Our customers are small steel fabricators who can't find welders. I want to sell them a six-axis arc welding robot arm on its own pedestal, to stand between two turntables, one on each side. It should carry 8 kg (torch included, centre of mass up to 100 mm past the tool flange and 50 mm off its axis) and reach 1,660 mm to the flange. Seams lie 700 to 1,200 mm above the floor and up to 1.2 m out, torch pointing down. It has to turn through at least 300° in all, and swing half a turn with full load in under 2 s. Repeatability of ±0.1 mm will do for 1.2 mm wire.

It welds MAG at 350 A, 60 % duty, and none of that voltage may get into the arm. The torch cable is 18 mm thick with 20 mm ends. Today these cables snag on clamps and die early, so keep it out of harm's way, but let a fitter change it without taking the arm apart. Wire comes on 15 kg reels, 270 mm across, 100 wide, bore 50.5 to 53 (ISO 544). The tool face is ISO 9409-1-50-4-M6. The shops are dusty, so IP54. If the power drops, the arm must stay where it is, and running past the end of an axis should cost a cheap part, not an expensive one.

It goes in by pallet truck and small crane: 300 kg at most with pedestal and full reel, bolted down on no more than 550 mm square. We expect to build 400 a year. Build cost has to stay under €9,000, without cabinet and welding source. How and where it's made is up to you.

# The design

**Reach and height**

I start with the links. With the shoulder 155 mm ahead of the turning axis, a 586 mm lower arm, a forearm axis 190 mm above the elbow, 740 mm from elbow to wrist and 155 mm from wrist to flange, the reach is 155 + 586 + √(190² + 740²) + 155 = 1,660 mm. A lower arm of 585 mm would miss it by 1 mm.

Height decides the pedestal. Sensor, torch and flanges put the nozzle 525 mm below the wrist centre when it points down. For a seam at 1,200 mm the wrist centre is at 1,725 mm. With the arm's foot on the floor the shoulder would be at 435 mm, and the nozzle would get only about 550 mm out. A 610 mm pedestal lifts the shoulder to 1,045 mm, and the nozzle gets 155 + √(1,350² − 680²) = 1,321 mm out.

The pedestal is sized by stiffness. A 235 mm square tube with 8 mm wall, 578 mm long, tilts 6.6 × 10⁻⁵ rad under the shoulder's peak 1,500 N m, or 0.11 mm at full reach. A 150 × 6 tube would give 0.57 mm. It is welded between a 470 mm square floor plate and a top plate that is faced after welding.

**Getting the cables through**

A torch cable clipped along the outside would be wound round the torch by the last axis, and would snag as it does today. So it runs from a feeder behind the elbow through the roll axis, arches between the two tines of a forked forearm, and goes down the middle of the wrist. The narrowest bore is 22 mm, in an acetal guide tube, so the 20 mm ends pass.

This costs a more complicated wrist. The J6 motor can't sit on its own axis, and beside it a 60 mm square motor, 97 mm long, would stick out into the work. It goes back into the forearm and drives through a belt, a cross shaft, a second short belt and spiral bevel gears to a hollow strain wave unit. The J5 motor lies above it, with a belt in the other tine.

The turning axis is hollow too. Its motor stands 100 mm behind the axis and drives a centre gear, leaving a 54 mm tube for seven cables and the gas hose. A motor on the axis would be simpler, but the harness would have to wrap round the outside. Inside, 167° each way is spread over at least 530 mm between two clamps: 315° per metre at most, for torsion cable rated at 360°. From turret to elbow one hose carries the power, signal and gas lines, and the welding lead runs beside it.

The reel rides on the turret, so its conduit turns with the arm. From a reel on the floor it would wrap round the pedestal.

**Torque, axis by axis**

I estimate 14 kg for the lower arm, 20 for the elbow, 11 for the forearm, 5 for the wrist and 6 for the feeder, drives included. Stretched out level with 8 kg, they add up to about 53 kg m at the shoulder, or 520 N m, and 190 N m at the elbow.

- **J1** turns about 90 kg m² at full stretch, rotor included. A 1.8 kW motor through 103 to 1 gives 490 N m, so it reaches 169°/s in about 0.54 s. Half a turn takes about 1.6 s.
- **J2** uses the same motor through 121 to 1: 580 N m rated against 520.
- **J3** has 750 W through 126 to 1: 240 N m against 190.
- **J4** gives 42 N m and **J5** 26. Both need about 24: 8 kg at 0.26 m is 20.4 N m, and the wrist adds 4.
- **J6** gives 11.5 N m against 8 × 9.81 × 0.05 = 3.9.

For J1 to J3 I buy cycloidal reducers, for J4 to J6 strain wave units. Planetary gearheads are cheaper, but 3 arc minutes of play on J1 is 1.4 mm at full reach. The cycloidal reducers' own bearings carry their links, so the lower arm can stand on one side only. That leaves the J2 motor open to the air, and easy to change once the reel and its cover are off and the arm is propped, as its brake comes away too. The price is a side load: some 50 kg hangs about 165 mm off the arm's middle, 81 N m of twist when the arm is level, or 3 × 81,000/(250 × 9²) = 12 MPa of shear in the walls beside a window, where A356-T6 yields near 95.

Every joint's motor has a spring-applied brake of 1.5 times its rated torque. At J2 that is 9 × 121 = 1,089 N m, twice the load.

J1 to J3 end on a 20 mm pin of soft S355 in a polyurethane sleeve. The pin bends fully at 20³/6 × 345 = 460 N m, or 18 kN at the edge of the cast lug that it meets, 26 mm from its root. J2's peak torque puts 1,500/0.121 = 12.4 kN on it. That is past first yield, so a pin that has been driven into hard should be checked.

**What each piece is made of**

J2 has 60 N m to spare, which is less than 6 kg at the forearm's centre. Iron forearm castings would add about 10 kg, so the castings beyond the shoulder are A356 aluminium. Base and turret don't load J2: the base is grey iron, the turret ductile iron.

At 400 a year and €9,000, I choose sand casting with machined seats over die casting, whose tools would be spread over few pieces. The lower arm is a cored box with 9 mm walls; its two windows let the core out and a hex key in. One forearm cover fits both sides. J1 and J2 share a motor type. The battery lid, the covers in the lower arm's windows and the motor plates are laser-cut sheet. The spur gears of J1 and J4 are 16MnCr5, hobbed, hardened and ground. The reel's clear cover is vacuum-formed PETG.

For the welding voltage, the feeder sits on a phenolic plate with insulating bushes, and a phenolic flange separates torch and sensor from the tool flange. The welding lead is 70 mm²: 350 × √0.6 = 271 A, or 3.9 A/mm².

**Assembly and service**

The J1 reducer goes under the turret, then base, cable tube and harness tray, and the whole is set on the pedestal. J2 and the lower arm follow. Elbow and forearm are joined on the bench and screwed on through the arm's upper window. The wrist is also built on the bench, and the separate left tine closes the fork round it. Each wrist motor's plugs are reached through a window opposite. The rest of the harness, hood, boxes and welding gear come last. Notches on each joint line up at its zero.

**Check against the brief**

Two changes named below aren't in the model yet: it lacks the stops on J4 to J6, and lifting points.

- Reach: met, 155 + 586 + 764 + 155 = 1,660 mm.
- Payload: not shown. J5 is tightest, 24 of 26 N m on estimated masses, and how much the torch cable's stiffness adds is to be tested. The wrist is to be weighed, and above 26 N m J5 needs a stronger motor.
- Seams: met, 1,321 mm out at the worst height.
- Turning range: met, 334°. Half a turn: met by calculation, about 1.6 s.
- Repeatability: to be tested. Tooth play of 0.16 mm in the J1 gears alone is 0.11 mm at full reach, about half the allowance.
- Mass: met, about 258 kg (arm 160, pedestal 70, reel and holder 20, feeder and torch 8). Lifting points for the crane have still to be drawn.
- Floor space: met, 470 mm square.
- Torch cable: the ends pass, 20 in 22 mm, so it is changed with the arm left whole. Its life in the wrist, where it bends to an estimated 56 mm radius, is to be tested. That is only 3 times its diameter, and J4 and J6 can twist it 400° in under a metre: it takes a cable rated for both, or a wider arch and a swivel.
- Reel: met for 270 mm, in a cover at least 295 mm wide inside, and a 50 mm hub enters the 50.5 to 53 mm bores. The cover won't take a 300 mm one.
- Tool face: met. The 50 mm circle, 31.5 mm pilot and pin are there, and the standard's outer 63 mm pilot, 6 mm high. The heads of the flange's own screws reach out to 64 mm and would stand in a tool's way, so they are sunk below that pilot, through eight slots in it.
- 350 A and insulation: designed for, to be tested.
- IP54: to be tested. Base, junction box and forearm are gasketed; hood and lower arm only shield parts that are sealed themselves.
- Holding without power: met at every axis when the arm is at rest; J2 has the least in proportion, 1,089 N m against 520. How far a moving arm runs on is to be tested.
- Overrun: missed on J4 to J6, which have software limits only. Before release each needs a cheap stop that gives before its strain wave unit does; on J4 and J6, which turn ±190° and ±210°, it must let more than a full turn pass. Where these stops fit, and at what torque each must give, has still to be worked out. On J1 to J3 the pin is meant to give; to be tested. At J3 that takes 460 × 98/26 = 1,734 N m, seven times the reducer's rating, so the share that reaches the reducer must first be calculated, and the pin thinned if it is too much.
- Cost: not costed; prices for motors, reducers and castings must be added up before release. Sand castings, sheet parts, the shared motor and the shared cover serve it.

Some weak spots remain. At the very ends of J2 and J3 the hose bends to an estimated 70 mm radius. Unless its makers and the cables' allow that in motion, it must be longer. J6 at 743°/s runs its motor at 6,140 of 6,500 rpm. The fork's two halves are reamed together, as are wrist housing and cheek cover, so each pair must be replaced as a pair.

design.py (build123d, millimetres) builds the pieces and their assembly, and ends with product, the parts list, where each made piece names the folder of its shop programs. Its other words: bodies: what moves as one, the first standing still; joins: how the copies of a body hold; joints: a tree, each at 0 in the pose drawn; couples: gears, screws, belts and cables; springs: their two ends; cables: drawn only; order: each copy with the way it comes from, and how far; show: about six seconds of the product at work; stands: false if it is held, hung or bolted down; mounted: what a wall, door or bench holds; yearly: how many are made in a year; spec: the ratings, loads, sizes and flows of such a product; drives: what moves each axis; tools: tool points with their payload; tolerances: datums, sizes and fits that matter, by piece. Part 1 of 6:

FILE: design.py
"""Six-axis arc welding robot on a pedestal: 1660 reach to the flange, 8 kg payload, hollow wrist."""

import functools
import math
from bisect import bisect
from collections import namedtuple
from itertools import accumulate

from build123d import *


# Links. Each has X forward, Y to the robot's left and Z up, with its origin on its own axis.
PEDESTAL_H = 610
SHOULDER = (155, 435)  # J2 ahead of J1, and above the foot
ARM_L = 586
ELBOW_RISE = 190
FOREARM_L = 740
WRIST_L = 155
LEAN, BEND = -15, 90

STOCK = 3  # on cast faces that are machined
FIT = 0.03  # off the diameter of a pilot or sliding shaft
PILOT_PLAY = 0.02  # the wide seats are drawn in the middle of H7
PRESS, BEARING_FIT = 0.03, 0.012  # interference of a pressed pin, and of a ball bearing (m5, N7)
BONDED = 0.02  # play for retaining compound
GASKET_T, GASKET_GAP = 1, 0.8  # free and squeezed
LEAD_IN, BACKLASH = 0.6, 0.08
EDGE_BREAK, EDGE_R = 0.4, 1  # chamfer or radius on cut edges that a hand meets, where the piece is too large to tumble
NOTCH = 1.5  # depth of the zero marks: the two of a joint line up at its zero
PITCH = {3: 0.5, 4: 0.7, 5: 0.8, 6: 1.0, 8: 1.25, 10: 1.5, 12: 1.75, 16: 2.0}
CLEAR = {3: 3.4, 4: 4.5, 5: 5.5, 6: 6.6, 8: 9, 10: 11, 16: 17.5}
HEAD = {3: (5.5, 2.5), 4: (7, 3), 5: (8.5, 4), 6: (10, 5), 8: (13, 6), 10: (16, 8), 16: (24, 14)}  # ISO 4762 head and key


def ring(pcd, count, start=0, centre=(0, 0)):
    return [(centre[0] + pcd / 2 * math.cos(a), centre[1] + pcd / 2 * math.sin(a)) for a in (math.radians(start + 360 * k / count) for k in range(count))]


def corners(wide, high, centre=(0, 0)):
    return [(centre[0] + u * wide / 2, centre[1] + v * high / 2) for u, v in ((1, 1), (-1, 1), (-1, -1), (1, -1))]


def polar(radius, angle, centre=(0, 0)):
    return ring(2 * radius, 1, angle, centre)[0]


def both_sides(*points):
    return [(u, side * v) for u, v in points for side in (1, -1)]


def belt_centres(teeth, small, large):
    """Between two pulleys, for a belt of so many teeth."""
    free, step = (teeth - (small + large) / 2) * BELT_PITCH, (large - small) * BELT_PITCH / math.pi
    return (free + math.sqrt(free**2 - 2 * step**2)) / 4


# Servo motors with brake and encoder. Flange: side, thickness, pilot, its depth, bolt circle, screw. Lengths: stator, brake, encoder. Insides
Motor = namedtuple("Motor", "side thick pilot spigot pcd screw lengths cap shaft shaft_l rotor key plug")
LARGE_MOTOR = Motor(130, 12, 110, 5, 145, 8, (96, 32, 47), 78, 22, 55, (76, 62), (6, 32), (22, 30))
ELBOW_MOTOR = Motor(80, 8, 70, 3, 90, 6, (68, 30, 27), 68, 19, 35, (44, 46), (6, 20), (16, 20))
ROLL_MOTOR = Motor(60, 7, 50, 3, 70, 5, (60, 36, 29), 54, 14, 30, (30, 38), (5, 20), (14, 14))
WRIST_MOTOR = Motor(40, 5, 30, 2.5, 46, 4, (52, 30, 22), 38, 8, 20.5, (20, 36), None, (10, 4.5))
TWIST_MOTOR = Motor(60, 7, 50, 3, 70, 5, (44, 29, 24), 54, 11, 30, (30, 26), None, (10, 6))
KEY_SEAT, KEY_END = {5: (3, 2.3), 6: (3.5, 2.8)}, 3  # DIN 6885: depth in shaft and hub
INPUT_GEAR_L, INPUT_SLEEVE_L, DRAW_BOLT_GRIP = 110, 75, 38  # from the motor's face
TIE_BOLT, TIE_BOLTS, TIE_BOLT_ROOM = (5, 16), ring(120, 4, 45), 11  # their heads show in the corners of the large motors' brakes

# Reducers, from the flange's seat toward the output: flange, its thickness, body, its length behind and before the seat, output, its face, bore
Reducer = namedtuple("Reducer", "flange thick body back nose output face bore holes screw taps thread ratio pin pin_angle", defaults=[0])
J1_REDUCER = Reducer(222, 20, 182, 16, 50, 160, 60, 81, ring(204, 8, 22.5), 10, ring(125, 12, 15), 10, 32.54, 6)
J2_REDUCER = Reducer(183, 24, 150, 30, 32, 132, 38, 41, ring(168, 16, 11.25), 8, ring(104, 12, 15), 10, 121, 6)
J3_REDUCER = Reducer(133, 22, 104, 26, 30, 92, 36, 31, ring(121, 12, 15), 6, ring(68, 8, 22.5), 8, 126, 6)
J4_REDUCER = Reducer(147, 11, 115, 26, 28, 97, 33, 55, ring(132, 12, 15), 5, ring(72, 12, 15), 5, 50, 4)
J6_REDUCER = Reducer(115, 9, 90, 27.5, 16, 76, 21, 43, ring(102, 12, 15), 4, ring(57, 8, 22.5), 4, 30, 4)
J5_REDUCER = Reducer(90, 8, 30, 3, 8, 70, 22, 16, ring(80, 10), 4, ring(58, 8, 22.5), 4, 80, 4, 90)
PIN_L, PIN_PLAY = {6: 16, 4: 12}, 0.1  # a pin in each flange and each output clocks it to its link

# Pedestal
FLOOR_PLATE, COLUMN, COLUMN_WALL, COLUMN_R, PLATE_T = 470, 235, 8, 16, 16
TOP_BLANK_T, UNFACED = 18, 190  # the top plate is faced after welding, round a square in its middle
ANCHOR_HOLES, ANCHOR_D, DUCT_D = corners(400, 400), 18, 120
EARTH_BOLT = (165, 25)

# Base
FOOT, FOOT_T, FOOT_R, FOOT_SEAT = 350, 32, 22, 19
FOOT_HOLES, FOOT_DOWELS = corners(290, 290), [(156, 112), (-112, -156)]
SLOT_PLAY = 2  # the second dowel of a pair stands in a slot that points at the first
BASE_H, BASE_D, BASE_WALL = 160, (344, 320), 8
GUSSET_ANGLE, GUSSET_H, RELIEF, RELIEF_DEPTH = 33, 120, (90, 8), 11  # the reliefs are blind
DECK, DECK_UNDER = 112, 92
REAR_BOX, BATTERY_BOX, REAR_FACE, REAR_WALL = (228, 104), (166, 158), -198, 13  # wide and high
PANEL, PANEL_Z, PANEL_WINDOW, LID, LID_Z, LID_WINDOW, SHEET_T = (216, 92), 52, (196, 68), (156, 54), 128, (128, 42), 4
PANEL_SCREWS, LID_SCREWS = both_sides((-102, 40), (0, 40), (102, 40)), corners(144, 40)
SOCKETS = {"Power socket": (48, (-63, 0)), "Signal socket": (30, (0, 0)), "Welding socket": (22, (76, 0)), "Gas inlet": (12, (40, -19)), "Grease inlet": (12, (40, 19))}  # thread, place
SOCKET_FLAT = 0.8  # on each socket's thread and in its hole, so that a plug doesn't turn it
EARTH_RIB, BASE_EARTH, WIRE_WAY = -170, (-8, 78), (-172, 50)  # behind the connector plate
BATTERY_BOARD, BATTERY_BOARD_AT, BATTERY_BOARD_HOLES = (58, 36), (-31, 0), corners(50, 28)
BATTERY_AT, BATTERY_HOLES, CELL = (32, 0), [(-12, 0), (12, 0)], (14.3, 50.3)
BOARD_T, STANDOFF_H, BATTERY_PLUGS = 1.6, 8, [(20, -4), (20, 4), (-20, 0)]
TRAY_D, TRAY_T, TRAY_TOP, TRAY_SCREWS = 316, 2, 8, ring(306, 4, 45)  # it closes the base from below, and the harness slides on it
J1_LUG, J1_LUG_FOOT, J1_LUG_AT = (50, 21), (50, 64), (-139, 0)  # the stop stands on a wide foot, which the pin passes over

# Turret, and the J1 drive in it
TURRET_D, TURRET_Z, TURRET_TOP, SHELF_TOP, MOTOR_DECK = 345, 168, 214, 217, 243
TOWER = [(200, 46, 162, -96, 110, 2.4, -20), (245, 52, 176, -82, 92, 2.8, -20), (292, 54, 196, -76, 48, 3.5, -24), (345, 56, 214, -73, 14, 4, -30), (400, 88, 220, -70, 4, 4, -32)]
TOWER_WALL, SHOULDER_D, NECK, BOSS_Y, MOTOR_Y, J2_SEAT = 8, 206, 142, (-99, -35), 12, -74
LUG_X, LUG_END, LUG_TOP = 66, -198, 278
HOSE_AT, HOSE_D = (LUG_X, -172), 32  # size 32 of IEC 61386
HOSE_THREAD, HOSE_STOP, HOSE_FITTING = 32, 4, (8, 25)  # the fitting's stem and bore
HOSE_KNEE, HOSE_SOCKET, HOSE_TILT, HOSE_SWIVEL = 13, 18, 45, 45  # the lug's gland leads the hose out of the arm's plane, and forward
LUG_SADDLE, LUG_SADDLE_LEAN, LUG_ROOT = (LUG_X, LUG_TOP - 25), 50, 297
TOWER_ROOM_TOP = SHOULDER[1] - J2_REDUCER.body / 2 - 10  # leaves a wall under the J2 grease
SHELF, SHELF_X = (202, 236), -97
HOOD = [(214, -192, 44, -112, 112, 4), (330, -187, 34, -109, 109, 4), (376, -176, 26, -106, 106, 4), (410, -162, 21, -103, 103, 4),
        (422, -153, 15, -98, 98, 4), (428, -143, 7, -90, 90, 4), (430, -134, 0, -83, 83, 4)]
HOOD_WALL, HOOD_FLANGE, HOOD_SCREWS = 4.5, 8, both_sides((-42, 122), (-180, 103))
HOOD_PLUG, HOOD_PLUG_Y, HOOD_BLANK, HOOD_BLANK_Y = (-150, 262), -112, (-75, 305), -108
SPOOL_PAD, SPOOL_PAD_AT, SPOOL_PAD_TOP = (94, 38), (30, 146), 278
SPOOL_PAD_HOLES = corners(70, 20, SPOOL_PAD_AT)
PAD_POCKET, PAD_POCKET_AT = (46, 26), (SPOOL_PAD_AT[0] + 2, SPOOL_PAD_AT[1])  # cored from below, clear of the J1 grease way
J1_MODULE, J1_TEETH = 2, (24, 76)
J1_MOTOR = (-J1_MODULE * sum(J1_TEETH) / 2, 0)
PINION_TIP, J1_GEAR_Z, J1_GEAR_HOLES, J1_TUBE_HOLES = (56, 37), 188, ring(104, 6), ring(76, 4, 45)
J1_GREASE, GREASE_FITTING = (-37, 0), (10, 16)  # fresh grease comes in under the reducer, from a nipple on the connector plate
J1_PLUG, J1_PLUG_SEAT, J2_PLUG, J2_PLUG_SEAT = (0, 192), 169, (SHOULDER[0], -22), 502  # the worn grease leaves by these
J1_BEARING, J1_SEAL, J2_SEAL, J3_SEAL = (80, 100, 10), (60, 80, 8), (40, 62, 7), (30, 47, 7)
HARNESS_HOLE, HARNESS_SCREWS, HARNESS_Z = 52, both_sides((0, 50)), MOTOR_DECK + STOCK  # a slit plate over the tube clamps the harness and takes it round with the turret
CLAMP_T, CLAMP_WALL, INSERT = 12, 5, (HARNESS_HOLE + 1.5, 14)  # both clamps of the harness squeeze a split rubber insert on its leads
PINCH_SCREW, PINCH_LUG, SLIT = (34, CLAMP_T / 2), 10, 2
BASE_CLAMP, BASE_CLAMP_HOLES = (0, -106), [(-32, 0), (32, 0)]
HARNESS = {"J1 power": (11, (-15, 8)), "J1 encoder": (6, (-5, 19)), "J2 power": (11, (8, 15.5)), "J2 encoder": (6, (18, 7)),
           "power": (12, (7, -15.5)), "signal": (8, (18, -5)), "gas": (6, (2, 1)), "welding": (16, (-11, -10))}
LOOP_R, LOOP_Z, LOOP_BEND = 126, TRAY_TOP + 21.5, 52  # between its clamps the harness lies in a loop on the tray, which shares out the twist of J1

STOP_PIN, STOP_DEPTH, STOP_LEVER, BUFFER_D, BUFFER_L, J1_BUFFER = (20, 75), 34, 26, 28, 25, (130, 0)
STOP_OUT, STOP_GIVE = STOP_PIN[1] - STOP_DEPTH, 30  # how far the pin stands out, and the room that its root has to run on

# Ranges from the zero pose: lower arm upright, forearm square to it, wrist straight
J1_RANGE, J2_RANGE, J3_RANGE, J4_RANGE, J5_RANGE, J6_RANGE = (-167, 167), (-90, 155), (-180, 85), (-190, 190), (-105, 130), (-210, 210)
OVERTRAVEL = 2  # from the end of a range to the buffer's stop

# Lower arm: rows along it, with the fore and aft edges and the inner and outer faces
ARM = [(-103, -103, 103, 116, 178, (3, 4), 140), (55, -97, 97, 118, 191, (3, 4), 140), (120, -80, 80, 124, 199, (3, 4), 140), (200, -66, 66, 129, 201, (3, 4), 140),
       (320, -62, 62, 130, 201, (3, 4), 140), (440, -63, 63, 128, 198, (3, 4), 140), (520, -67, 67, 120, 186, (3, 4), 140), (654, -68, 68, 116, 172, (3, 4), 140)]
ARM_WALL, ARM_FACE, ARM_SEAT, ARM_FLOOR, ARM_HUBS = 9, -108, -112, -128, (194, 126)
LOWER_WINDOW, UPPER_WINDOW = [(0, -4, 72), (0, 144, 34)], [(0, ARM_L, 48), (0, ARM_L - 112, 23)]
WINDOW_LIP, LIP_SECTIONS = [(0, 70, 52), LOWER_WINDOW[1]], [(-178, 11), (-193, 0.5), (-196, 0.5), (-205, 7)]  # flared to both sides where the hose slides over it
LIP_TOP, LIP_TILT = (0, LIP_SECTIONS[2][0], sum(LOWER_WINDOW[1][1:])), 6  # from its top the flare falls with the skin, so that the lip stays blunt
J2_BUFFER, J3_BUFFER, BUFFER_BOSSES = (121, 100), (98, 243), (48, 38)  # radius and angle about their axes
COVER_STANDOFF, ARM_STANDOFFS = (4, 15, 8, 7), ring(64, 2) + ring(36, 2, 0, (0, ARM_L))  # thread, height, stud and hexagon
ARM_COVER_Y, ARM_COVER_T, ARM_COVER_GAP = ARM_FLOOR - COVER_STANDOFF[1], 2, 3  # a cover is the floor of each window
COVER_BOSSES, GUIDE_BORE, GUIDE_FOOT, GUIDE_SEAT = [LOWER_WINDOW[1][:2], UPPER_WINDOW[1][:2]], HOSE_D + 1, 6, 2.5  # the hose bends freely from the lug into the arm, and slides in a guide on the upper boss
SADDLES, SADDLE_Y, SADDLE_W, SADDLE_HOLES, WELD_CABLE_D = [(0, 210), (0, 400)], -203, 12, [(-19, 0), (19, 0)], 16

# Elbow housing, and the J4 drive in it
ELBOW_D, BARREL_D, BARREL_X, J3_SEAT, J3_MOTOR_Y, PAD_Y = 160, 164, (148, 250), -76, 15, 86
WEB = [(-52, -20, 56, -74, 10, 4, 0), (0, 0, 126, -80, 24, 4, 0), (50, 20, 184, -80, 46, 4, 0), (90, 60, 216, -79, 60, 4, 0), (135, 120, 236, -72, 66, 4, 0), (170, 150, 242, -62, 62, 4, 0)]
WEB_WALL, NOTCH_Z = 7, 82
J4_AXIS, J4_MODULE, J4_TEETH = (0, ELBOW_RISE), 1.5, (30, 58)
J4_MOTOR = (0, -J4_MODULE * sum(J4_TEETH) / 2)
J4_WALL, J4_GEAR_X, J4_COVER_T = (184, 196), 160, 10
J4_COVER_HOLES, J4_COVER_DOWELS = [polar(63, a) for a in (30, 90, 150, 205, 335)] + [(-40, -84), (40, -84)], [polar(63, 0), polar(63, 175)]
J4_GEAR_HOLES, J4_TUBE_HOLES = ring(45, 6), ring(45, 3, 90)
J3_PLUG, J3_PLUG_SEAT, J4_PLUGS = (-28, 0), -76, [polar(39, 30), polar(39, 205)]
PAD_HOLES = corners(36, 32, (182, 0))
BOX, BOX_AT, BOX_Y, BOX_WALL = (132, 110), (146, -7), (-132, -188), 4.5  # junction box: its joint, and its lid's top
BOX_SCREWS, BOX_HOSE, BOX_SADDLE, BOX_SADDLE_SEAT = corners(106, 84, BOX_AT), (156, -8), (BOX_AT[0], -158), 46
BOX_SWIVEL = -35  # the lid's gland leads the hose toward the J3 axis
BOX_WINDOW, BOX_WINDOW_AT, TERMINALS, TERMINALS_AT, TERMINAL_HOLES = (34, 60), (110, -7), (84, 12, 13), (146, 32), [(-38, 0), (38, 0)]
JUNCTION_BOARD, JUNCTION_BOARD_AT, JUNCTION_BOARD_HOLES = (56, 60), (162, -7), corners(48, 52)
EARTH_BAR, EARTH_BAR_AT, EARTH_BAR_HOLES, POLE_PITCH = (50, 9, 13), (163, -46), [(-21, 0), (21, 0)], 5.5
BOX_EARTH, ENTRY_PITCH = (110, -47), (10, 13)
ENTRY = [  # the leads that leave by the window, in rows from below, with their diameters
    {"J4 encoder": 5, "J4 power": 6, "J3 power": 7}, {"feeder": 7, "J3 encoder": 6, "J6 encoder": 4},
    {"gas": 6, "valve": 4, "J6 power": 4}, {"collision": 3, "J5 encoder": 4, "J5 power": 4},
]
LEADS = {name: (d, (BOX_WINDOW_AT[0] + (i - 1) * ENTRY_PITCH[0], BOX_WINDOW_AT[1] + (j - 1.6) * ENTRY_PITCH[1])) for j, row in enumerate(ENTRY) for i, (name, d) in enumerate(row.items())}
BRAKE_PLUG_X, ENCODER_PLUG_X, PLUG_ROWS, TRUNK_Y = -19, 14, (14, 4.5, -5, -14.5), 24
BRACKET_X, BRACKET_TOP, BRACKET_LIP, BRACKET_T, BRACKET_R = (-100, 214), 42, 34, 6, 9
FEEDER_AT, INSULATOR, INSULATOR_T, BUSH_HOLE, BUSH_COLLAR = (-74, -35), (50, 86), 3, 12, 2  # they keep the welding voltage off the arm
FEEDER_HOLES, FEEDER_PAD = corners(24, 60, FEEDER_AT), PAD_Y - INSULATOR_T

# Forearm: rows along it, with its lower and upper faces and its right and left ones
FORE = [(258, -64, 64, -58, 70, 2.1, 6), (284, -66, 66, -64, 76, 2.8, 6), (328, -72, 72, -82, 94, 7, 6), (430, -70, 70, -82, 94, 8, 6), (500, -62, 62, -82, 94, 8, 6),
        (580, -46, 46, -82, 94, 7, 6), (660, -46, 46, -82, 94, 7, 6), (FOREARM_L + 50, -50, 50, -82, 94, 7, 6)]
FORE_MID, FORE_WALL, ROOT_D, COVER_X, FORK_X, FORK_R = 6, 6, 148, 335, 490, 26
TINE_IN, TINE_FLOOR, TINE_RIM, COVER_WALL = 52, 59, 76, 3.5  # from the forearm's middle
BELT_WELL = [(346, 58), (445, 58), (500, 51), (580, 37), (660, 36), (FOREARM_L, 40)]
COVER_SCREWS, COVER_SEAT = both_sides((349, 22), (484, 54.5), (690, 34)), TINE_RIM + 4
COVER_EARS, EAR_D = COVER_SCREWS[2:4], 14  # the middle pair stands clear of the belts, on bosses that break through the skin
SUPPORT_SCREWS, SUPPORT_DOWELS = both_sides((357, 48), (467, 43)), [(373, 52), (487, -28)]  # the dowels are reamed through both pieces with a mandrel in the J5 seats
BELT_PITCH, BELT_LAND, BELT_W, PULLEY_W, PULLEY_IN, SMALL_PULLEY, LARGE_PULLEY = 3, 0.38, 9, 12, 67.5, 24, 40  # HTD 3M
J5_HUB, J6_HUB, SET_SCREW_L = (16, 5.5, 3), (19, 8, 4), 4  # the motors' pulleys: hub, its length and its two set screws
J5_BELT, J6_BELT, CHEEK_BELT, J5_MOTOR_Z, J6_MOTOR_Z = 255, 246, 67, 34, -43.5
J5_MOTOR = (FOREARM_L - math.sqrt(belt_centres(J5_BELT, SMALL_PULLEY, LARGE_PULLEY) ** 2 - J5_MOTOR_Z**2), J5_MOTOR_Z)
J6_MOTOR = (FOREARM_L - math.sqrt(belt_centres(J6_BELT, SMALL_PULLEY, SMALL_PULLEY) ** 2 - J6_MOTOR_Z**2), J6_MOTOR_Z)
MOTOR_PLATE, MOTOR_PLATE_T, MOTOR_PLATE_SLOTS = (78, 44), 5, corners(64, 26)
J6_PLATE, J6_PLATE_T = [(36, -6, 6), (36, 18, 6), (25, 25, 6), (-25, 25, 6), (-36, 18, 6), (-36, -6, 6), (-25, -25, 5), (25, -25, 5)], 6  # inside the support arm
J6_PLATE_SCREWS, TENSION_HOLE, PULLEY_WINDOW = [(u, v) for u, v, _ in J6_PLATE if abs(u) > TWIST_MOTOR.side / 2], 6.5, (33, 28)  # its screws stand in wide holes, to tension the belt
BELLY, BELLY_Y = [(378, -53, 30), (440, -53, 30), (478, -38, 22), (352, -46, 22)], (-56, 68)  # a swelling under the J6 motor
MOTOR_WINDOW, PLUG_WINDOW = (50, 42), (66, 44)  # opposite each motor, for a hand to reach its plugs
WRIST_AXIS, J5_SEAT, GROMMET_HOLE = (FOREARM_L, 0), -49, 32
TORCH_GUIDE, TORCH_GUIDE_X = (24, 1), (128, FORK_X + 8)  # a tube that keeps the torch cable apart from the wrist motors' leads
J4_LEADS, J4_LEAD_R = {"J5 power": 225, "J5 encoder": 135, "J6 power": 45, "J6 encoder": 315}, 14.25  # where they lie round it
COIL_R, COIL_PITCH, COIL_TURNS = 26, 22, 2.5  # their coil in the forearm's root, which winds up and unwinds with J4

# Wrist: the barrel's radius along J6, and what lies in it
WRIST_BARREL = [(32, 37.8), (58, 41), (78, 45), (92, 52), (104, 57.5), (126, 57.5)]
WRIST_TOP, J6_SEAT, J5_CHEEK, J6_CHEEK, CHEEK_FLOOR, CHEEK_OUT = 40, 121, (-27, -20), (24, 48.5), 35, 57
MITRE, MITRE_MODULE, MITRE_TEETH, MITRE_FACE, MITRE_SPIRAL, FLAT = (64, 0), 1.5, (20, 32), 7, 20, 0.5
GEAR_FLOOR, GEAR_SIDES, RING_HUB = WRIST_TOP + 6, (-21, 26.5), 50  # the gears run 1.7 or more clear of floor and sides with their tips
J6_SEAL, PINION_SEAL, SHIM = (28, 35, 4), (10, 14, 3), (36, 41.5, 0.3)  # the seals keep the grease from the hollow and from the cheek belt; the shim sets the mesh
WAVE_WASHER, SEAT_SHIM = (10, 12.6, 0.2, 0.8), (10, 12.8, 0.2)  # bore, outside, sheet and working height: it is 1.18 high when free, and takes up the cross shaft's end play
WRIST_PLUGS, WRIST_PLUG_SEAT = both_sides((82, 17)), 37  # to fill and vent the gears' grease
IDLER, IDLER_D, IDLER_HOLE, IDLER_SEAT = (32, 16), 19, 6.5, 51.4  # it takes up the cheek belt's 1 of slack, and is set in its wide hole
CHEEK = [(0, 0, 37), (*MITRE, 30)]
CHEEK_SCREWS, CHEEK_DOWELS = [(-27, 0), *both_sides((10, 27), (MITRE[0], 23))], [(-14, 25), (38, -24)]  # the dowels are reamed through both pieces with the trunnion set true to the J5 pilot
B686, B688, B6800, B6805 = (6, 13, 5), (8, 16, 5), (10, 19, 5), (25, 37, 7)
TOOL_HOLES, TOOL_PIN, TOOL_PILOT, TOOL_RIM = ring(50, 4, 45), polar(25, 0), 31.5, 63 - FIT  # ISO 9409-1-50-4-M6, with its inner and outer pilots

# Spool holder, for a 270 x 100 spool with the 50.5 bore (or up to 53) and the drive hole at 44.5 of ISO 544
SPOOL_AT, SPOOL_D, SPOOL_W, SPOOL_Y, SPOOL_COVER_Y, SPOOL_PIN = (10, 540), 270, 100, 185, 192, polar(44.5, 90)
POST, POST_WALL, POST_TOP, POST_AT, POST_FOOT_T, SPOOL_ARM_T = 40, 3, 505, (30, 160), 6, 5
POST_FOOT, POST_FOOT_AT = (94, 62), (30, 156)
SPOOL_ARM_ANGLE, SPOOL_ARM_L, SPOOL_ARM_W, SPOOL_TAB, CONDUIT_AT, CONDUIT_THREAD = 150, 250, 68, 60, 40, 12
SPOOL_HOLES, SPOOL_COVER, SPOOL_COVER_WALL, SPOOL_BORE = ring(50, 4, 15), (320, 298, 127), 1.5, 50.5
WIRE_SLOT, WIRE_LEAVES = (56, 82), 15.5  # wide and deep, and degrees from the arm: the wire passes freely from every turn of a full or an empty spool
FRICTION_DISC = (70, 17, 2)
BRAKE_SPRING = dict(wire=3, outer=26, active_coils=4, free_length=28, fitted_length=24)

# Wire feeder, on the J4 axis behind the elbow, and the torch along J6: each step's diameter and where it ends, but for its body and nozzle the radius and place of each point
FEEDER_X, FEEDER_Y, FEEDER_Z, FEED_ROLL_D, FEED_ROLLS, FEEDER_OUTLET = (-200, -50), (-22, 38), (-115, 12), 37, (-150, -100), -5
FEEDER_WALL, FEEDER_ARM_T, PEG, OUTLET_THREAD = 12, 14, (6, 8), 22
FEED_MODULE, FEED_TEETH, FEED_GEAR_W, ROLL_GAP, WIRE_D = 1, (20, 37), 5, 0.1, 1.2  # a pinion between the lower rolls turns both
FEED_PINION = (sum(FEED_ROLLS) / 2, -FEED_ROLL_D / 2 - math.sqrt((FEED_MODULE * sum(FEED_TEETH) / 2) ** 2 - ((FEED_ROLLS[1] - FEED_ROLLS[0]) / 2) ** 2))
ARM_PIVOTS, ARM_TAILS, ARM_EYE, ARM_LIFT = [(-132, 36), (-118, 36)], (-186, -64), 6, 5  # each upper roll hangs on a sprung arm, which lifts so many degrees for threading
KNOBS, KNOB_SLEEVE = [(x, FEEDER_WALL + FEEDER_ARM_T / 2) for x in (-162, -88)], 13
PRESSURE_SPRING = dict(wire=1.8, outer=13, free_length=22, fitted_length=16)  # 17 N/mm: 100 N on the arm, 170 N on the wire
SPRING_Z = ARM_PIVOTS[0][1] + ARM_EYE
KNOB_Z = SPRING_Z + PRESSURE_SPRING["fitted_length"]
FEEDER_MOTOR, FEEDER_MOTOR_AT, FEEDER_MOTOR_TILT, GAS_PORT = (80, 110, 84), (-150, 110, -30), 30, (8, -98)
SENSOR, SENSOR_PILOT, SENSOR_HOLES = ([(78, 30)], [(28, 30)]), 34, ring(64, 4, 22.5)  # the bore leaves the torch room to tilt 10 degrees
TORCH_FLANGE, TORCH_HOLES, TORCH_DIMPLES = [(76, 13), (56, 53)], ring(67, 4), (8, 9, 28)  # dimples: count, diameter, place
TORCH_INLET, TORCH_CABLE_D, TORCH_SLEEVE_D = (20, 12), 18, 22  # the cable is flexible up to the inlet; its sleeve is split, and wrapped on afterwards
FERRULE = (20, 18)  # the cable is changed with these ends on it: they pass every bore of the arm
TORCH_BODY = [(27.5, 0), (21, 75), (24, 75), (24, 86), (20, 88), (7.5, 88), (7.5, 211)]
NOZZLE = [(10.5, 0), (10.5, 40), (8.5, 58)]

# Turned pieces, outside and inside: each step's diameter and where it ends
J1_TUBE, J1_TUBE_GROOVE = ([(90, 6), (60 - FIT, 156)], [(54, 156)]), 14
CENTRE_GEAR = [(J1_MODULE * (J1_TEETH[1] + 2), 16), (86, 18), (J1_BEARING[0] + 2 * BEARING_FIT, 28)], [(80, 4), (63, 28)]
J1_PINION = [(J1_MODULE * (J1_TEETH[0] + 2), 18), (40, 40)], [(22, 40)]
J4_GEAR = [(J4_MODULE * (J4_TEETH[1] + 2), 14), (61, 19)], [(36, 16), (54, 19)]
J4_PINION = [(J4_MODULE * (J4_TEETH[0] + 2), 16), (30, 26)], [(14, 26)]
J4_TUBE = [(56, 4), (35 - FIT, 128)], [(33, 128)]
CROSS_SHAFT = [(6, 5), (8 - BONDED, 18), (10, 27), (8, 55)], []
WRIST_LINER = [(52, 2), (J6_SEAL[0] - FIT, 100)], [(25, 100)]
LINER_FLATS, LINER_HOLES, FUNNEL_HOLES = 36, ring(43, 2, 70), ring(43, 2, 110)  # the flats let it lie between the cheeks
FUNNEL_H, FUNNEL_THROAT, FUNNEL_R, FUNNEL_SEAT = 9, 24, 12, 5  # an insulating bell mouth, narrower than the liner, keeps the torch cable off its edge
TOOL_FLANGE = [(82, 10), (TOOL_RIM, 16)], [(J6_REDUCER.output, 3), (26, 10), (TOOL_PILOT, 16)]
INSULATING_FLANGE = [(TOOL_PILOT - FIT, 4), (78, 22)], [(26, 19), (SENSOR_PILOT, 22)]
INSULATING_SEAT = 11.4  # its screws' heads lie 3 under the sensor
SPOOL_FLANGE = [(20 - 0.2, 4), (70, 12)], [(14, 12)]
SPOOL_SHAFT = [(14 - 0.1, 12), (16, 116), (10, 133.5), (8, 145)], []
SPOOL_HUB = [(106, 8), (SPOOL_BORE - 0.5, 104), (45, 108), (48, 118)], [(16.3, 75), (31, 101.5), (37, 118)]
SPOOL_NUT, SPOOL_THREAD = ([(76, 9)], [(48, 9)]), (48, 2)

# Bought parts
J1_INPUT = [(80 - FIT, 3.5), (118, 15.5), (80, 70)], [(63, 70)]
Wave = namedtuple("Wave", "shaft bore start end cam")  # a wave generator, from its reducer's seat
J4_WAVE, J5_WAVE, J6_WAVE, CAM_W = Wave(54 - FIT, 36, -23, 53, 81), Wave(10, 0, -3, 46, 50), Wave(42, 29, -33.5, 19, 62), 9
CORD, GROOVE, CASE_RING = 2, (1.5, 2.7), 10  # O-rings: their grooves' depth and width, and how far the case's lies behind its flange
THICK_WASHER = (4.3, 12, 1.6)  # DIN 7349, over the wide holes that set the belts
TAG_T, TAG_WIRE = 0.8, (18.3, 0, 2)  # a ring terminal, and where its wire goes in
SENSOR_SEAT, SOCKET_L, FEED_THROUGH, CELL_Z, REEL_BARREL = 10, 16, (22, 34), 11.5, 150


# ---------------------------------------------------------------- lofted bodies


def section(x, y0, y1, z0, z1, n, mid, slope, side):
    """The outline across X at x: y0 to y1 wide at height mid, z0 to z1 high. n: 2 an ellipse, 3 full, 6 nearly square; (above, below) if they differ. Both halves lean in from mid by slope, the draft."""
    y, half, edges = (y0 + y1) / 2, (y1 - y0) / 2, []
    for high, power in zip((z1 - mid, z0 - mid), n if isinstance(n, tuple) else (n, n)):
        if abs(high) < 1e-6:
            edges.append(Edge.make_line((x, y1, mid), (x, y0, mid)))
            continue
        lean = min(slope * abs(high), 0.6 * half)
        turns = [k * math.pi / 400 for k in range(401)]
        rise = [abs(math.sin(t)) ** (2 / power) if 0 < k < 400 else 0 for k, t in enumerate(turns)]
        fine = [Vector(x, y + (half - lean * r) * math.copysign(abs(math.cos(t)) ** (2 / power), math.cos(t)), mid + high * r) for t, r in zip(turns, rise)]
        run = [0, *accumulate((b - a).length for a, b in zip(fine, fine[1:]))]
        spots = [(bisect(run, s := run[-1] * k / 12) - 1, s) for k in range(1, 12)]
        points = [fine[0], *(fine[i] + (fine[i + 1] - fine[i]) * ((s - run[i]) / (run[i + 1] - run[i])) for i, s in spots), fine[-1]]
        ways = [Vector(0, -lean, way * high).normalized() * (run[-1] / 12) for way in (1, -1)]
        edges.append(Edge.make_spline(points, ways, parameters=list(range(13)), scale=False))
    return Wire([edges[side < 0], Edge.make_line((x, y0, mid), (x, y1, mid))] if side else edges)


def rounded(s, depth, how):
    """Rows that close the end s over depth: a "dome", a barrel about "y" or "z" (which narrows at its tip, for draft), or "flat" with an edge of that radius."""
    x, y0, y1, z0, z1, n, mid = s
    y, out = (y0 + y1) / 2, []
    for f in (0.12, 0.2, 0.3, 0.4, 0.5, 0.6, 0.7, 0.8, 0.87, 0.93, 0.97, 0.99, 1):
        fy, fz = {"dome": (f, f), "y": (1, f), "z": (f, 1 - (1 - f) ** 4 * 1.3), "flat": (1, 1)}[how]
        edge = abs(depth) * (1 - f) * (how == "flat")
        out.append((x + depth * (1 - math.sqrt(1 - f * f)), y + (y0 - y) * fy + edge, y + (y1 - y) * fy - edge, mid + (z0 - mid) * fz + edge, mid + (z1 - mid) * fz - edge, n, mid))
    return out


def even(rows):
    """Rows at even steps, on curves that pass through the given ones and never overshoot them: a loft through uneven sections bulges."""
    flat = [(*r[:5], *(r[5] if isinstance(r[5], tuple) else (r[5], r[5])), r[6]) for r in rows]
    steps = [math.hypot(b[0] - a[0], max(abs(v - u) for u, v in zip(a[1:5], b[1:5]))) for a, b in zip(flat, flat[1:])]
    rates = [[(v - u) / h for u, v in zip(a, b)] for a, b, h in zip(flat, flat[1:], steps)]
    slopes = [rates[0], *([2 * p * q / (p + q) if p * q > 0 else 0 for p, q in zip(a, b)] for a, b in zip(rates, rates[1:])), rates[-1]]
    out, count = [], min(max(round(sum(steps) / 15), 20), 40)
    for i in range(count):
        s, k = i * sum(steps) / (count - 1), 0
        while k < len(steps) - 1 and s > steps[k]:
            s, k = s - steps[k], k + 1
        t, h = s / steps[k], steps[k]
        r = [(1 + 2 * t) * (1 - t) ** 2 * a + t * (1 - t) ** 2 * h * p + t * t * (3 - 2 * t) * b + t * t * (t - 1) * h * q for a, b, p, q in zip(flat[k], flat[k + 1], slopes[k], slopes[k + 1])]
        out.append((*r[:5], (r[5], r[6]), r[7]))
    return out


def laid(rows, wall, start, end, past):
    rows = [(*r[:5], r[5] if len(r) > 5 else 2.5, r[6] if len(r) > 6 else (r[3] + r[4]) / 2) for r in rows]
    if wall:
        slope = lambda k, i: (rows[min(k + 1, len(rows) - 1)][i] - rows[max(k - 1, 0)][i]) / (rows[min(k + 1, len(rows) - 1)][0] - rows[max(k - 1, 0)][0])
        rows = [(r[0], *(r[i] + wall * math.hypot(1, slope(k, i)) * (1 if i % 2 else -1) for i in range(1, 5)), *r[5:]) for k, r in enumerate(rows)]
    for way, how in ((1, start), (-1, end)):
        first, rest = (rows[0], rows[1:]) if way > 0 else (rows[-1], rows[-2::-1])
        first = (first[0] + way * (wall if how else -past * bool(wall)), *first[1:])
        rows = ((rounded(first, way * max(how[0] - wall, 1), how[1]) if how else [first]) + rest)[::way]
    return even(rows)


def body(rows, wall=0.0, start=None, end=None, side=0, past=1.0, draft=1.5, at=Plane.XY):
    """A smooth solid along X through rows (x, y0, y1, z0, z1, n, mid); n and mid may be left off; mid = z0 (a flat bottom) is for solid bodies with square or dome ends only.
    start, end: (depth, "dome", "y", "z" or "flat") closes that end inside the first or last x, round or with an edge radius, and the next row lies further in than depth; None cuts it square and leaves it open.
    With wall: the room inside, which runs past an open end. side: 1 or -1 gives only what lies above or below mid; a room then reaches 1 past it, so that a half shell is the one less the other. at: where X, Y and Z lie."""
    rows = [(*r[:6], r[6] - side * bool(wall)) for r in laid(rows, wall, start, end, past)]
    near = [(rows[max(k - 1, 0)], rows[min(k + 1, len(rows) - 1)]) for k in range(len(rows))]
    steep = [min(math.hypot(1, max(abs(b[1] - a[1]), abs(b[2] - a[2])) / (b[0] - a[0])), 4) for a, b in near]
    return Solid.make_loft([at * section(*r, math.tan(math.radians(draft)) * s, side) for r, s in zip(rows, steep)])


# ---------------------------------------------------------------- outlines and features

WAYS = {sign + name: tuple(int(sign + "1") * (k == i) for k in range(3)) for i, name in enumerate("XYZ") for sign in "+-"}
UP, DOWN = (Align.CENTER, Align.CENTER, Align.MIN), (Align.CENTER, Align.CENTER, Align.MAX)
UPRIGHT, OUTWARD, LEVEL = Plane((0, 0, 0), (0, 0, 1), (0, 1, 0)), Plane((0, 0, 0), (0, 0, 1), (0, -1, 0)), Plane((0, 0, 0), (1, 0, 0), (0, 1, 0))
Cut = namedtuple("Cut", "kind name way level size depth points finish")
CUTS = []  # the machined features of the pieces built so far, for their programs


def at(way, level, centre=(0, 0)):
    """A place whose z looks along way, at that level of its axis; centre gives the other two coordinates, in the order x, y, z."""
    origin = list(centre)
    origin.insert("XYZ".index(way[1]), level)
    return Plane(origin, (0, 1, 0) if way[1] == "X" else (1, 0, 0), WAYS[way]).location


def on(way, level, points):
    return [at(way, level, p) for p in points]


def spots(frame, way, level, points):
    return [frame * place for place in on(way, level, points)]


def moved(points, by):
    return [(u + by[0], v + by[1]) for u, v in points]


def laid_at(outline, way, level):
    return at({"X": "+X", "Y": "-Y", "Z": "+Z"}[way[1]], level) * outline


def disc(d, centre=(0, 0)):
    return Face(Wire.make_circle(d / 2, Plane((*centre, 0))))


def tangents(circles):
    """The straight runs from each circle (u, v, radius) to the next, against the clock: their outward angle, start and end."""
    runs = []
    for (u, v, r), (p, q, s) in zip(circles, circles[1:] + circles[:1]):
        normal = math.degrees(math.atan2(q - v, p - u) - math.acos((r - s) / math.hypot(p - u, q - v)))
        runs.append((normal, polar(r, normal, (u, v)), polar(s, normal, (p, q))))
    return runs


def hull(circles):
    """The outline round circles; one with a negative radius presses it in."""
    runs, edges = tangents(circles), []
    for (u, v, r), (before, _, arrives), (after, leaves, end) in zip(circles, runs[-1:] + runs[:-1], runs):
        turn = (after - before) % 360 - 360 * (r < 0)
        edges += [Edge.make_three_point_arc(arrives, polar(r, before + turn / 2, (u, v)), leaves), Edge.make_line(leaves, end)]
    return Face(Wire(edges))


def slab(size, radius, centre=(0, 0)):
    return hull([(*p, radius) for p in corners(size[0] - 2 * radius, size[1] - 2 * radius, centre)])


def d_shape(d, flat):
    return disc(d) - slab((d, 2 * d), 1, (d - flat, 0))


def shape(points):
    return Face(Wire.make_polygon(points))


def span(x, y, z):
    return Solid.make_box(x[1] - x[0], y[1] - y[0], z[1] - z[0], Plane((x[0], y[0], z[0])))


def drafted(axis, near, far, pull, half):
    """All between two levels of an axis, out to half on each side of the parting, where the draft makes it thicker."""
    more, (a, b) = half / 40, (Vector(WAYS["+" + name]) for name in (axis, pull))
    outline = [a * u + b * v - a.cross(b) * 400 for u, v in ((near - more, 0), (near, -half), (far, -half), (far + more, 0), (far, half), (near, half))]
    return Solid.extrude(shape(outline), a.cross(b) * 800)


def drafted_round(points, centre, near, far):
    """Revolved about X, with the draft on its ends for a mould that opens along Y."""
    return at("+X", 0, centre) * Solid.revolve(shape([(r, 0, x) for r, x in points]), 360, Axis.Z) & drafted("X", near, far, "Y", max(points)[0] + 1)


def raise_up(outline, way, level, height, draft=0, mode=Mode.ADD):
    extrude(laid_at(outline, way, level), height, WAYS[way], taper=draft, mode=mode)


def blend(way, *levels, mode=Mode.ADD):
    """A ruled loft through (level, outline) pairs."""
    loft([laid_at(outline, way, level) for level, outline in levels], ruled=True, mode=mode)


def spin(points, place=Location(), mode=Mode.ADD):
    """Revolves (radius, z) points about the z of place."""
    revolve(place * shape([(r, 0, z) for r, z in points]), Axis(place), mode=mode)


def sink(way, level, points, profile):
    add([place * Solid.revolve(shape([(r, 0, -z) for r, z in profile]), 360, Axis.Z) for place in on(way, level, points)], mode=Mode.SUBTRACT)


def mill(name, way, level, outline, height=STOCK + 3):
    """A face or pocket: all of the outline is taken away, from its floor at level."""
    CUTS.append(Cut("mill", name, way, level, outline, height, [], False))
    raise_up(outline, way, level, height, mode=Mode.SUBTRACT)


def bore(name, way, level, d, depth, points=((0, 0),), fit=False):
    """A flat-bottomed bore from its mouth at level; a fit is finished to size and has a lead-in."""
    CUTS.append(Cut("bore", name, way, level, d, depth, points, fit))
    mouth = [(d / 2 + LEAD_IN, 0), (d / 2, LEAD_IN)] if fit else [(d / 2, 0)]
    sink(way, level, points, [(0, 0), *mouth, (d / 2, depth), (0, depth)])


def drill(name, way, level, d, depth, points, reamed=False):
    CUTS.append(Cut("drill", name, way, level, d, depth, points, reamed))
    mouth = [(d / 2 + 0.4, 0), (d / 2, 0.4)] if reamed else [(d / 2, 0)]
    below = [(d / 2 - 0.1, depth), (d / 2 - 0.1, depth + 1)] if reamed else []
    radius, end = (below or [(d / 2, depth)])[-1]
    sink(way, level, points, [(0, 0), *mouth, (d / 2, depth), *below, (0, end + radius * math.tan(math.radians(20)))])


def tap(name, way, level, m, depth, points, pitch=None):
    """A thread, and the drilled hole that runs on for two pitches."""
    pitch = pitch or PITCH[m]
    CUTS.append(Cut("tap", name, way, level, m, depth, points, pitch))
    core, end = (m - pitch) / 2, depth + 2 * pitch
    sink(way, level, points, [(0, 0), (m / 2, 0), (m / 2, depth), (core, depth), (core, end), (0, end + core * math.tan(math.radians(20)))])


def notch(way, level, start, end):
    """A zero mark: a V groove of 90 degrees."""
    CUTS.append(Cut("notch", "zero mark", way, level, NOTCH, NOTCH, [start, end], False))
    (a, b), out = (place.position for place in on(way, level, [start, end])), Vector(WAYS[way]) * NOTCH
    side = 2 * out.cross((b - a).normalized())
    extrude(shape([a - out, a + out + side, a + out - side]), (b - a).length, b - a, mode=Mode.SUBTRACT)
    sink(way, level, [start, end], [(0, -NOTCH), (2 * NOTCH, -NOTCH), (0, NOTCH)])


def break_edges(name, piece, way, level, where=lambda edge: True, radius=0, mouths=()):
    """A chamfer or a radius round the flat faces at that level, except where a wall rises from them, and round the holes at mouths."""
    plane, size = Plane(at(way, level)), radius or EDGE_BREAK
    is_free = lambda edge: edge.length > 1.5 and not piece.part.is_inside(edge @ 0.5 + plane.z_dir * 0.3, 0.2)
    is_mouth = lambda wire: any((wire.bounding_box().center() - place.position).length < 0.1 for place in on(way, level, mouths))
    rims = lambda face: face.outer_wire().edges().filter_by(is_free).filter_by(where) + face.inner_wires().filter_by(is_mouth).edges()
    faces = piece.faces().filter_by(plane).filter_by(lambda face: plane.contains(face.center(), 0.001))
    outlines = [(face, edges) for face in faces if (edges := rims(face))]
    CUTS.append(Cut("break", name, way, level, outlines, size, [], bool(radius)))
    (fillet if radius else chamfer)([edge for _, edges in outlines for edge in edges], size)


def break_skin(name, piece, way, floor, edges=None):
    """A chamfer where the wall of a cut, above its floor, breaks through the curved skin: at the edges given, or those of the last cut."""
    edges = (edges or piece.edges(Select.NEW)).filter_by(lambda edge: Plane(at(way, floor)).to_local_coords(edge @ 0.5).Z > 0.5)
    CUTS.append(Cut("skin", name, way, floor, (piece.part, edges), EDGE_BREAK, [], False))
    chamfer(edges, EDGE_BREAK)


def pin_slot(name, way, level, d, depth, place, toward=(0, 0)):
    """It clocks a pin and leaves it free toward the other place, so that their distance needn't match."""
    angle = math.degrees(math.atan2(place[1] - toward[1], place[0] - toward[0]))
    mill(name, way, level - int(way[0] + "1") * depth, hull([(*p, d / 2) for p in ring(SLOT_PLAY, 2, angle, place)]), depth + 1)


def dowel_seats(way, level, d, depth, points):
    drill("dowel", way, level, d + FIT, depth, points[:1], reamed=True)
    pin_slot("dowel slot", way, level, d + FIT, depth, points[1], points[0])


def case_pin(reducer):
    return polar(math.hypot(*reducer.holes[0]), reducer.pin_angle)


def carrier_pin(reducer):
    return polar(math.hypot(*reducer.taps[0]), 180)


def pin_hole(way, level, reducer, pin, centre=(0, 0), spare=1):
    drill("reducer pin", way, level, reducer.pin + PIN_PLAY, PIN_L[reducer.pin] / 2 + spare, moved([pin(reducer)], centre))


def pin_seat(way, level, reducer, centre=(0, 0)):
    """The pin of a strain wave unit's output is pressed into its link, so that the unit's bearings take no press force."""
    drill("reducer pin", way, level, reducer.pin - PRESS, PIN_L[reducer.pin] / 2, moved([carrier_pin(reducer)], centre), reamed=True)


def holes(way, level, d, depth, points):
    """Plain holes of a bought part, or of a cut blank."""
    with Locations(*on(way, level, points)):
        Cylinder(d / 2, depth, align=DOWN, mode=Mode.SUBTRACT)


def stepped(steps, inside=False, edge=0.5):
    """(radius, z) along the steps of a turned piece, with its outer corners chamfered."""
    out, z, sign = [], 0, -1 if inside else 1
    for k, (d, end) in enumerate(steps):
        first, last = (not 0 <= j < len(steps) or sign * (d - steps[j][0]) > 2.5 * edge for j in (k - 1, k + 1))
        out += [(d / 2 - sign * edge, z), (d / 2, z + edge)] if first and edge else [(d / 2, z)]
        out += [(d / 2, end - edge), (d / 2 - sign * edge, end)] if last and edge else [(d / 2, end)]
        z = end
    return out


def turned(outside, inside=(), edge=0.4, place=Location()):
    spin(stepped(outside, edge=edge) + (stepped(inside, True, edge)[::-1] if inside else [(0, outside[-1][1]), (0, 0)]), place)


def flank(module, teeth, backlash):
    """(radius, degrees from the tooth's middle) up an involute flank of 20 degrees, from the root."""
    pitch, pressure = module * teeth / 2, math.radians(20)
    base, root, involute = pitch * math.cos(pressure), pitch - 1.25 * module, lambda a: math.tan(a) - a
    half = lambda r: math.degrees((math.pi * module - 2 * backlash) / (4 * pitch) + involute(pressure) - involute(math.acos(min(base / r, 1))))
    return [(r, half(r)) for r in (root + k * 2.25 * module / 5 for k in range(6))]


def tooth_gaps(module, teeth, width):
    side = flank(module, teeth, BACKLASH)
    up, down = [polar(r, a) for r, a in side], [polar(r, 360 / teeth - a) for r, a in side]
    rim = [polar(side[-1][0] + module, a) for a in (side[-1][1], 360 / teeth - side[-1][1])]
    gap = Face(Wire([Edge.make_spline(up), *Wire.make_polygon([up[-1], *rim, down[-1]], close=False).edges(), Edge.make_spline(down), Edge.make_line(down[0], up[0])]))
    extrude([Rot(0, 0, 360 * k / teeth) * gap for k in range(teeth)], width, (0, 0, 1), mode=Mode.SUBTRACT)

def stop_ledge(centre, buffer, free, short=0):
    """The cast arc that the buffer (radius, angle) meets just past each end of the angles that it is free to sweep, or one that ends so much short of it."""
    radius, margin = buffer[0], OVERTRAVEL + math.degrees(math.asin(BUFFER_D / 2 / buffer[0]) + short / buffer[0])
    a, b = buffer[1] + max(free) + margin, buffer[1] + min(free) - margin + 360
    outer, inner = ([polar(r, t, centre) for t in (a, (a + b) / 2, b)] for r in (radius + 8, radius - 24))
    return Face(Wire([Edge.make_three_point_arc(*outer), Edge.make_line(outer[2], inner[2]), Edge.make_three_point_arc(*inner[::-1]), Edge.make_line(inner[0], outer[0])]))


def motor_holes(motor, centre=(0, 0)):
    return ring(motor.pcd, 4, 45, centre)


# ---------------------------------------------------------------- pedestal and base


def make_floor_plate():
    with BuildPart() as plate:
        raise_up(slab((FLOOR_PLATE, FLOOR_PLATE), 8), "+Z", 0, PLATE_T)
        holes("+Z", PLATE_T, ANCHOR_D, PLATE_T, ANCHOR_HOLES)
        holes("+Z", PLATE_T, DUCT_D, PLATE_T, [(0, 0)])
        tap("earth bolt", "+Z", PLATE_T, 12, PLATE_T + 4, [EARTH_BOLT])
        break_edges("upper edges", plate, "+Z", PLATE_T, mouths=ANCHOR_HOLES)
    return plate.part


def make_column():
    with BuildPart() as tube:
        with BuildSketch():
            RectangleRounded(COLUMN, COLUMN, COLUMN_R)
            RectangleRounded(COLUMN - 2 * COLUMN_WALL, COLUMN - 2 * COLUMN_WALL, COLUMN_R - COLUMN_WALL, mode=Mode.SUBTRACT)
        extrude(amount=PEDESTAL_H - 2 * PLATE_T)
    return tube.part


def make_top_plate():
    with BuildPart() as plate:
        raise_up(slab((FOOT, FOOT), FOOT_R), "+Z", -PLATE_T, TOP_BLANK_T)
        holes("-Z", -PLATE_T, DUCT_D, TOP_BLANK_T, [(0, 0)])
        for k in range(4):
            mill("seat", "+Z", 0, Rot(0, 0, 90 * k) * slab((FOOT + 160, 160), 12, (0, UNFACED / 2 + 80)))
        tap("foot screws", "+Z", 0, 16, PLATE_T + 4, FOOT_HOLES)
        drill("dowels", "+Z", 0, 12 - PRESS, PLATE_T + 1, FOOT_DOWELS, reamed=True)
        break_edges("upper edge", plate, "+Z", 0)
        break_edges("lower edges", plate, "-Z", -PLATE_T, mouths=FOOT_HOLES + FOOT_DOWELS)
    return plate.part


@functools.cache
def base_outside():
    with BuildPart() as base:
        raise_up(slab((FOOT, FOOT), FOOT_R), "+Z", -STOCK, FOOT_T + STOCK, draft=2)
        fillet(base.edges().group_by(Axis.Z)[-1], 6)
        with Locations((0, 0, -STOCK)):
            Cone(BASE_D[0] / 2, BASE_D[1] / 2, BASE_H + STOCK, align=UP)
        fillet(base.edges(Select.NEW), 4)
        fillet(base.edges().group_by(Axis.Z)[-1], 3)
        gusset = Solid.make_loft([laid_at(slab((52, 18), 6, (172, 0)), "+Z", FOOT_T - 8).outer_wire(), laid_at(slab((14, 12), 5, (154, 0)), "+Z", GUSSET_H).outer_wire()])
        add([Rot(0, 0, 90 * k + side * GUSSET_ANGLE) * gusset for k in range(4) for side in (1, -1)])
        raise_up(slab((100, REAR_BOX[0]), 8, (REAR_FACE + 44.5, 0)), "+Z", -STOCK, REAR_BOX[1] + STOCK, draft=1.5)
        raise_up(slab((80, BATTERY_BOX[0]), 8, (REAR_FACE + 34.2, 0)), "+Z", -STOCK, BATTERY_BOX[1] + STOCK, draft=1)
        for y in (-15, 15):  # they guard the zero mark
            raise_up(slab((14, 14), 4, (BASE_D[1] / 2 - 1, y)), "+Z", -STOCK, BASE_H + STOCK, draft=1)
        with BuildPart(mode=Mode.SUBTRACT):  # the well for the reducer, round the J1 stop lug
            inner = BASE_D[1] / 2 - BASE_WALL
            spin([(0, DECK + STOCK), (86, DECK + STOCK), (92, DECK - 2), (inner - 6, DECK - 2), (inner - 2, DECK + 2), (inner, BASE_H + 8), (0, BASE_H + 8)])
            for size, top in ((J1_LUG, TURRET_Z - STOP_LEVER), (J1_LUG_FOOT, TURRET_Z - STOP_OUT - 2)):
                raise_up(slab(size, 4, J1_LUG_AT), "+Z", DECK - 4, top - DECK + 4, draft=1.5, mode=Mode.SUBTRACT)
    return base.part


@functools.cache
def base_room():
    with BuildPart() as room:
        low, high = BASE_D[0] / 2 - BASE_WALL - 1, BASE_D[1] / 2 - 4
        spin([(0, -STOCK - 20), (low - 16, -STOCK - 20), (low - 16, 20), (low - 1, 30), (high, DECK - 18), (high - 6, DECK - 11), (92, DECK - 11), (78, DECK_UNDER - STOCK), (26, DECK_UNDER - STOCK), (26, DECK + 24), (0, DECK + 24)])
        raise_up(slab((REAR_BOX[0] - 24, REAR_BOX[1] - 22), 8, (0, PANEL_Z)), "+X", REAR_FACE + REAR_WALL, 90)
        for size, z, depth in ((PANEL_WINDOW, PANEL_Z, REAR_WALL + 2), (LID_WINDOW, LID_Z, 38)):
            raise_up(slab(size, 4, (0, z)), "+X", REAR_FACE - 16, depth + 16)
        raise_up(slab((18, 22), 6, WIRE_WAY), "+Z", PANEL_Z, LID_Z - PANEL_Z)
        raise_up(slab((14, 32), 6, (BASE_EARTH[0], BASE_EARTH[1] + 9)), "+X", EARTH_RIB, 14, mode=Mode.SUBTRACT)
    return room.part


def make_base():
    with BuildPart() as base:
        add(base_outside())
        add(base_room(), mode=Mode.SUBTRACT)
        mill("foot", "-Z", 0, slab((FOOT + 130, FOOT + 70), 30))
        mill("screw seat", "-Z", DECK_UNDER, disc(166))
        bore("cable tube", "-Z", DECK_UNDER, J1_SEAL[0], DECK - DECK_UNDER + STOCK + 1, fit=True)
        drill("reducer screws", "-Z", DECK_UNDER, CLEAR[10], DECK - DECK_UNDER + STOCK, J1_REDUCER.taps)
        tap("cable tube screws", "-Z", DECK_UNDER, 5, 11, J1_TUBE_HOLES)
        drill("foot screws", "-Z", 0, CLEAR[16], FOOT_T + 1, FOOT_HOLES)
        dowel_seats("-Z", 0, 12, 14, FOOT_DOWELS)
        tap("grease fitting", "-Z", DECK_UNDER, 6, 18, [J1_GREASE])
        mill("tray seat", "-Z", TRAY_TOP, disc(TRAY_D + 1), TRAY_TOP + 1)
        tap("tray screws", "-Z", TRAY_TOP, 4, 8, TRAY_SCREWS)
        for angle in (-90, 0, 90):
            mill("relief", "-Z", RELIEF[1], Rot(0, 0, angle) * slab((40, RELIEF[0]), 6, (FOOT / 2 - RELIEF_DEPTH + 20, 0)), RELIEF[1] + 1)
        mill("deck", "+Z", DECK, disc(190))
        bore("reducer pilot", "+Z", DECK, J1_REDUCER.output + PILOT_PLAY, DECK - TURRET_Z + J1_REDUCER.face, fit=True)
        pin_hole("+Z", TURRET_Z - J1_REDUCER.face, J1_REDUCER, carrier_pin)
        notch("+Z", BASE_H, (BASE_D[1] / 2 - 12, 0), (BASE_D[1] / 2 + 4, 0))
        bore("screw heads", "+Z", FOOT_T + 1, 26, FOOT_T + 1 - FOOT_SEAT, FOOT_HOLES)
        for way in ("+Z", "-Z"):
            mill("connector face", way, BATTERY_BOX[1] / 2 - int(way[0] + "1"), slab((40, REAR_BOX[0] + 60), 12, (REAR_FACE - 20, 0)), BATTERY_BOX[1] / 2 + 5)
        tap("panel and lid screws", "-X", REAR_FACE, 4, 8.5, moved(PANEL_SCREWS, (0, PANEL_Z)) + moved(LID_SCREWS, (0, LID_Z)))
        tap("earth screw", "-X", EARTH_RIB, 4, 7, [BASE_EARTH])
        break_edges("edge of the foot", base, "-Z", 0)
        break_edges("edges of the reliefs", base, "-Z", RELIEF[1])
        break_edges("edge of the battery box", base, "+Z", BATTERY_BOX[1])
        break_edges("edges of the connector box", base, "+Z", REAR_BOX[1], lambda edge: edge.center().X < REAR_FACE + 45)
    return base.part


def make_harness_tray():
    with BuildPart() as tray:
        raise_up(disc(TRAY_D), "+Z", 0, TRAY_T)
        holes("+Z", TRAY_T, CLEAR[4], TRAY_T, TRAY_SCREWS)
        holes("+Z", TRAY_T, CLEAR[5], TRAY_T, moved([(v, u) for u, v in BASE_CLAMP_HOLES], BASE_CLAMP))
    return tray.part
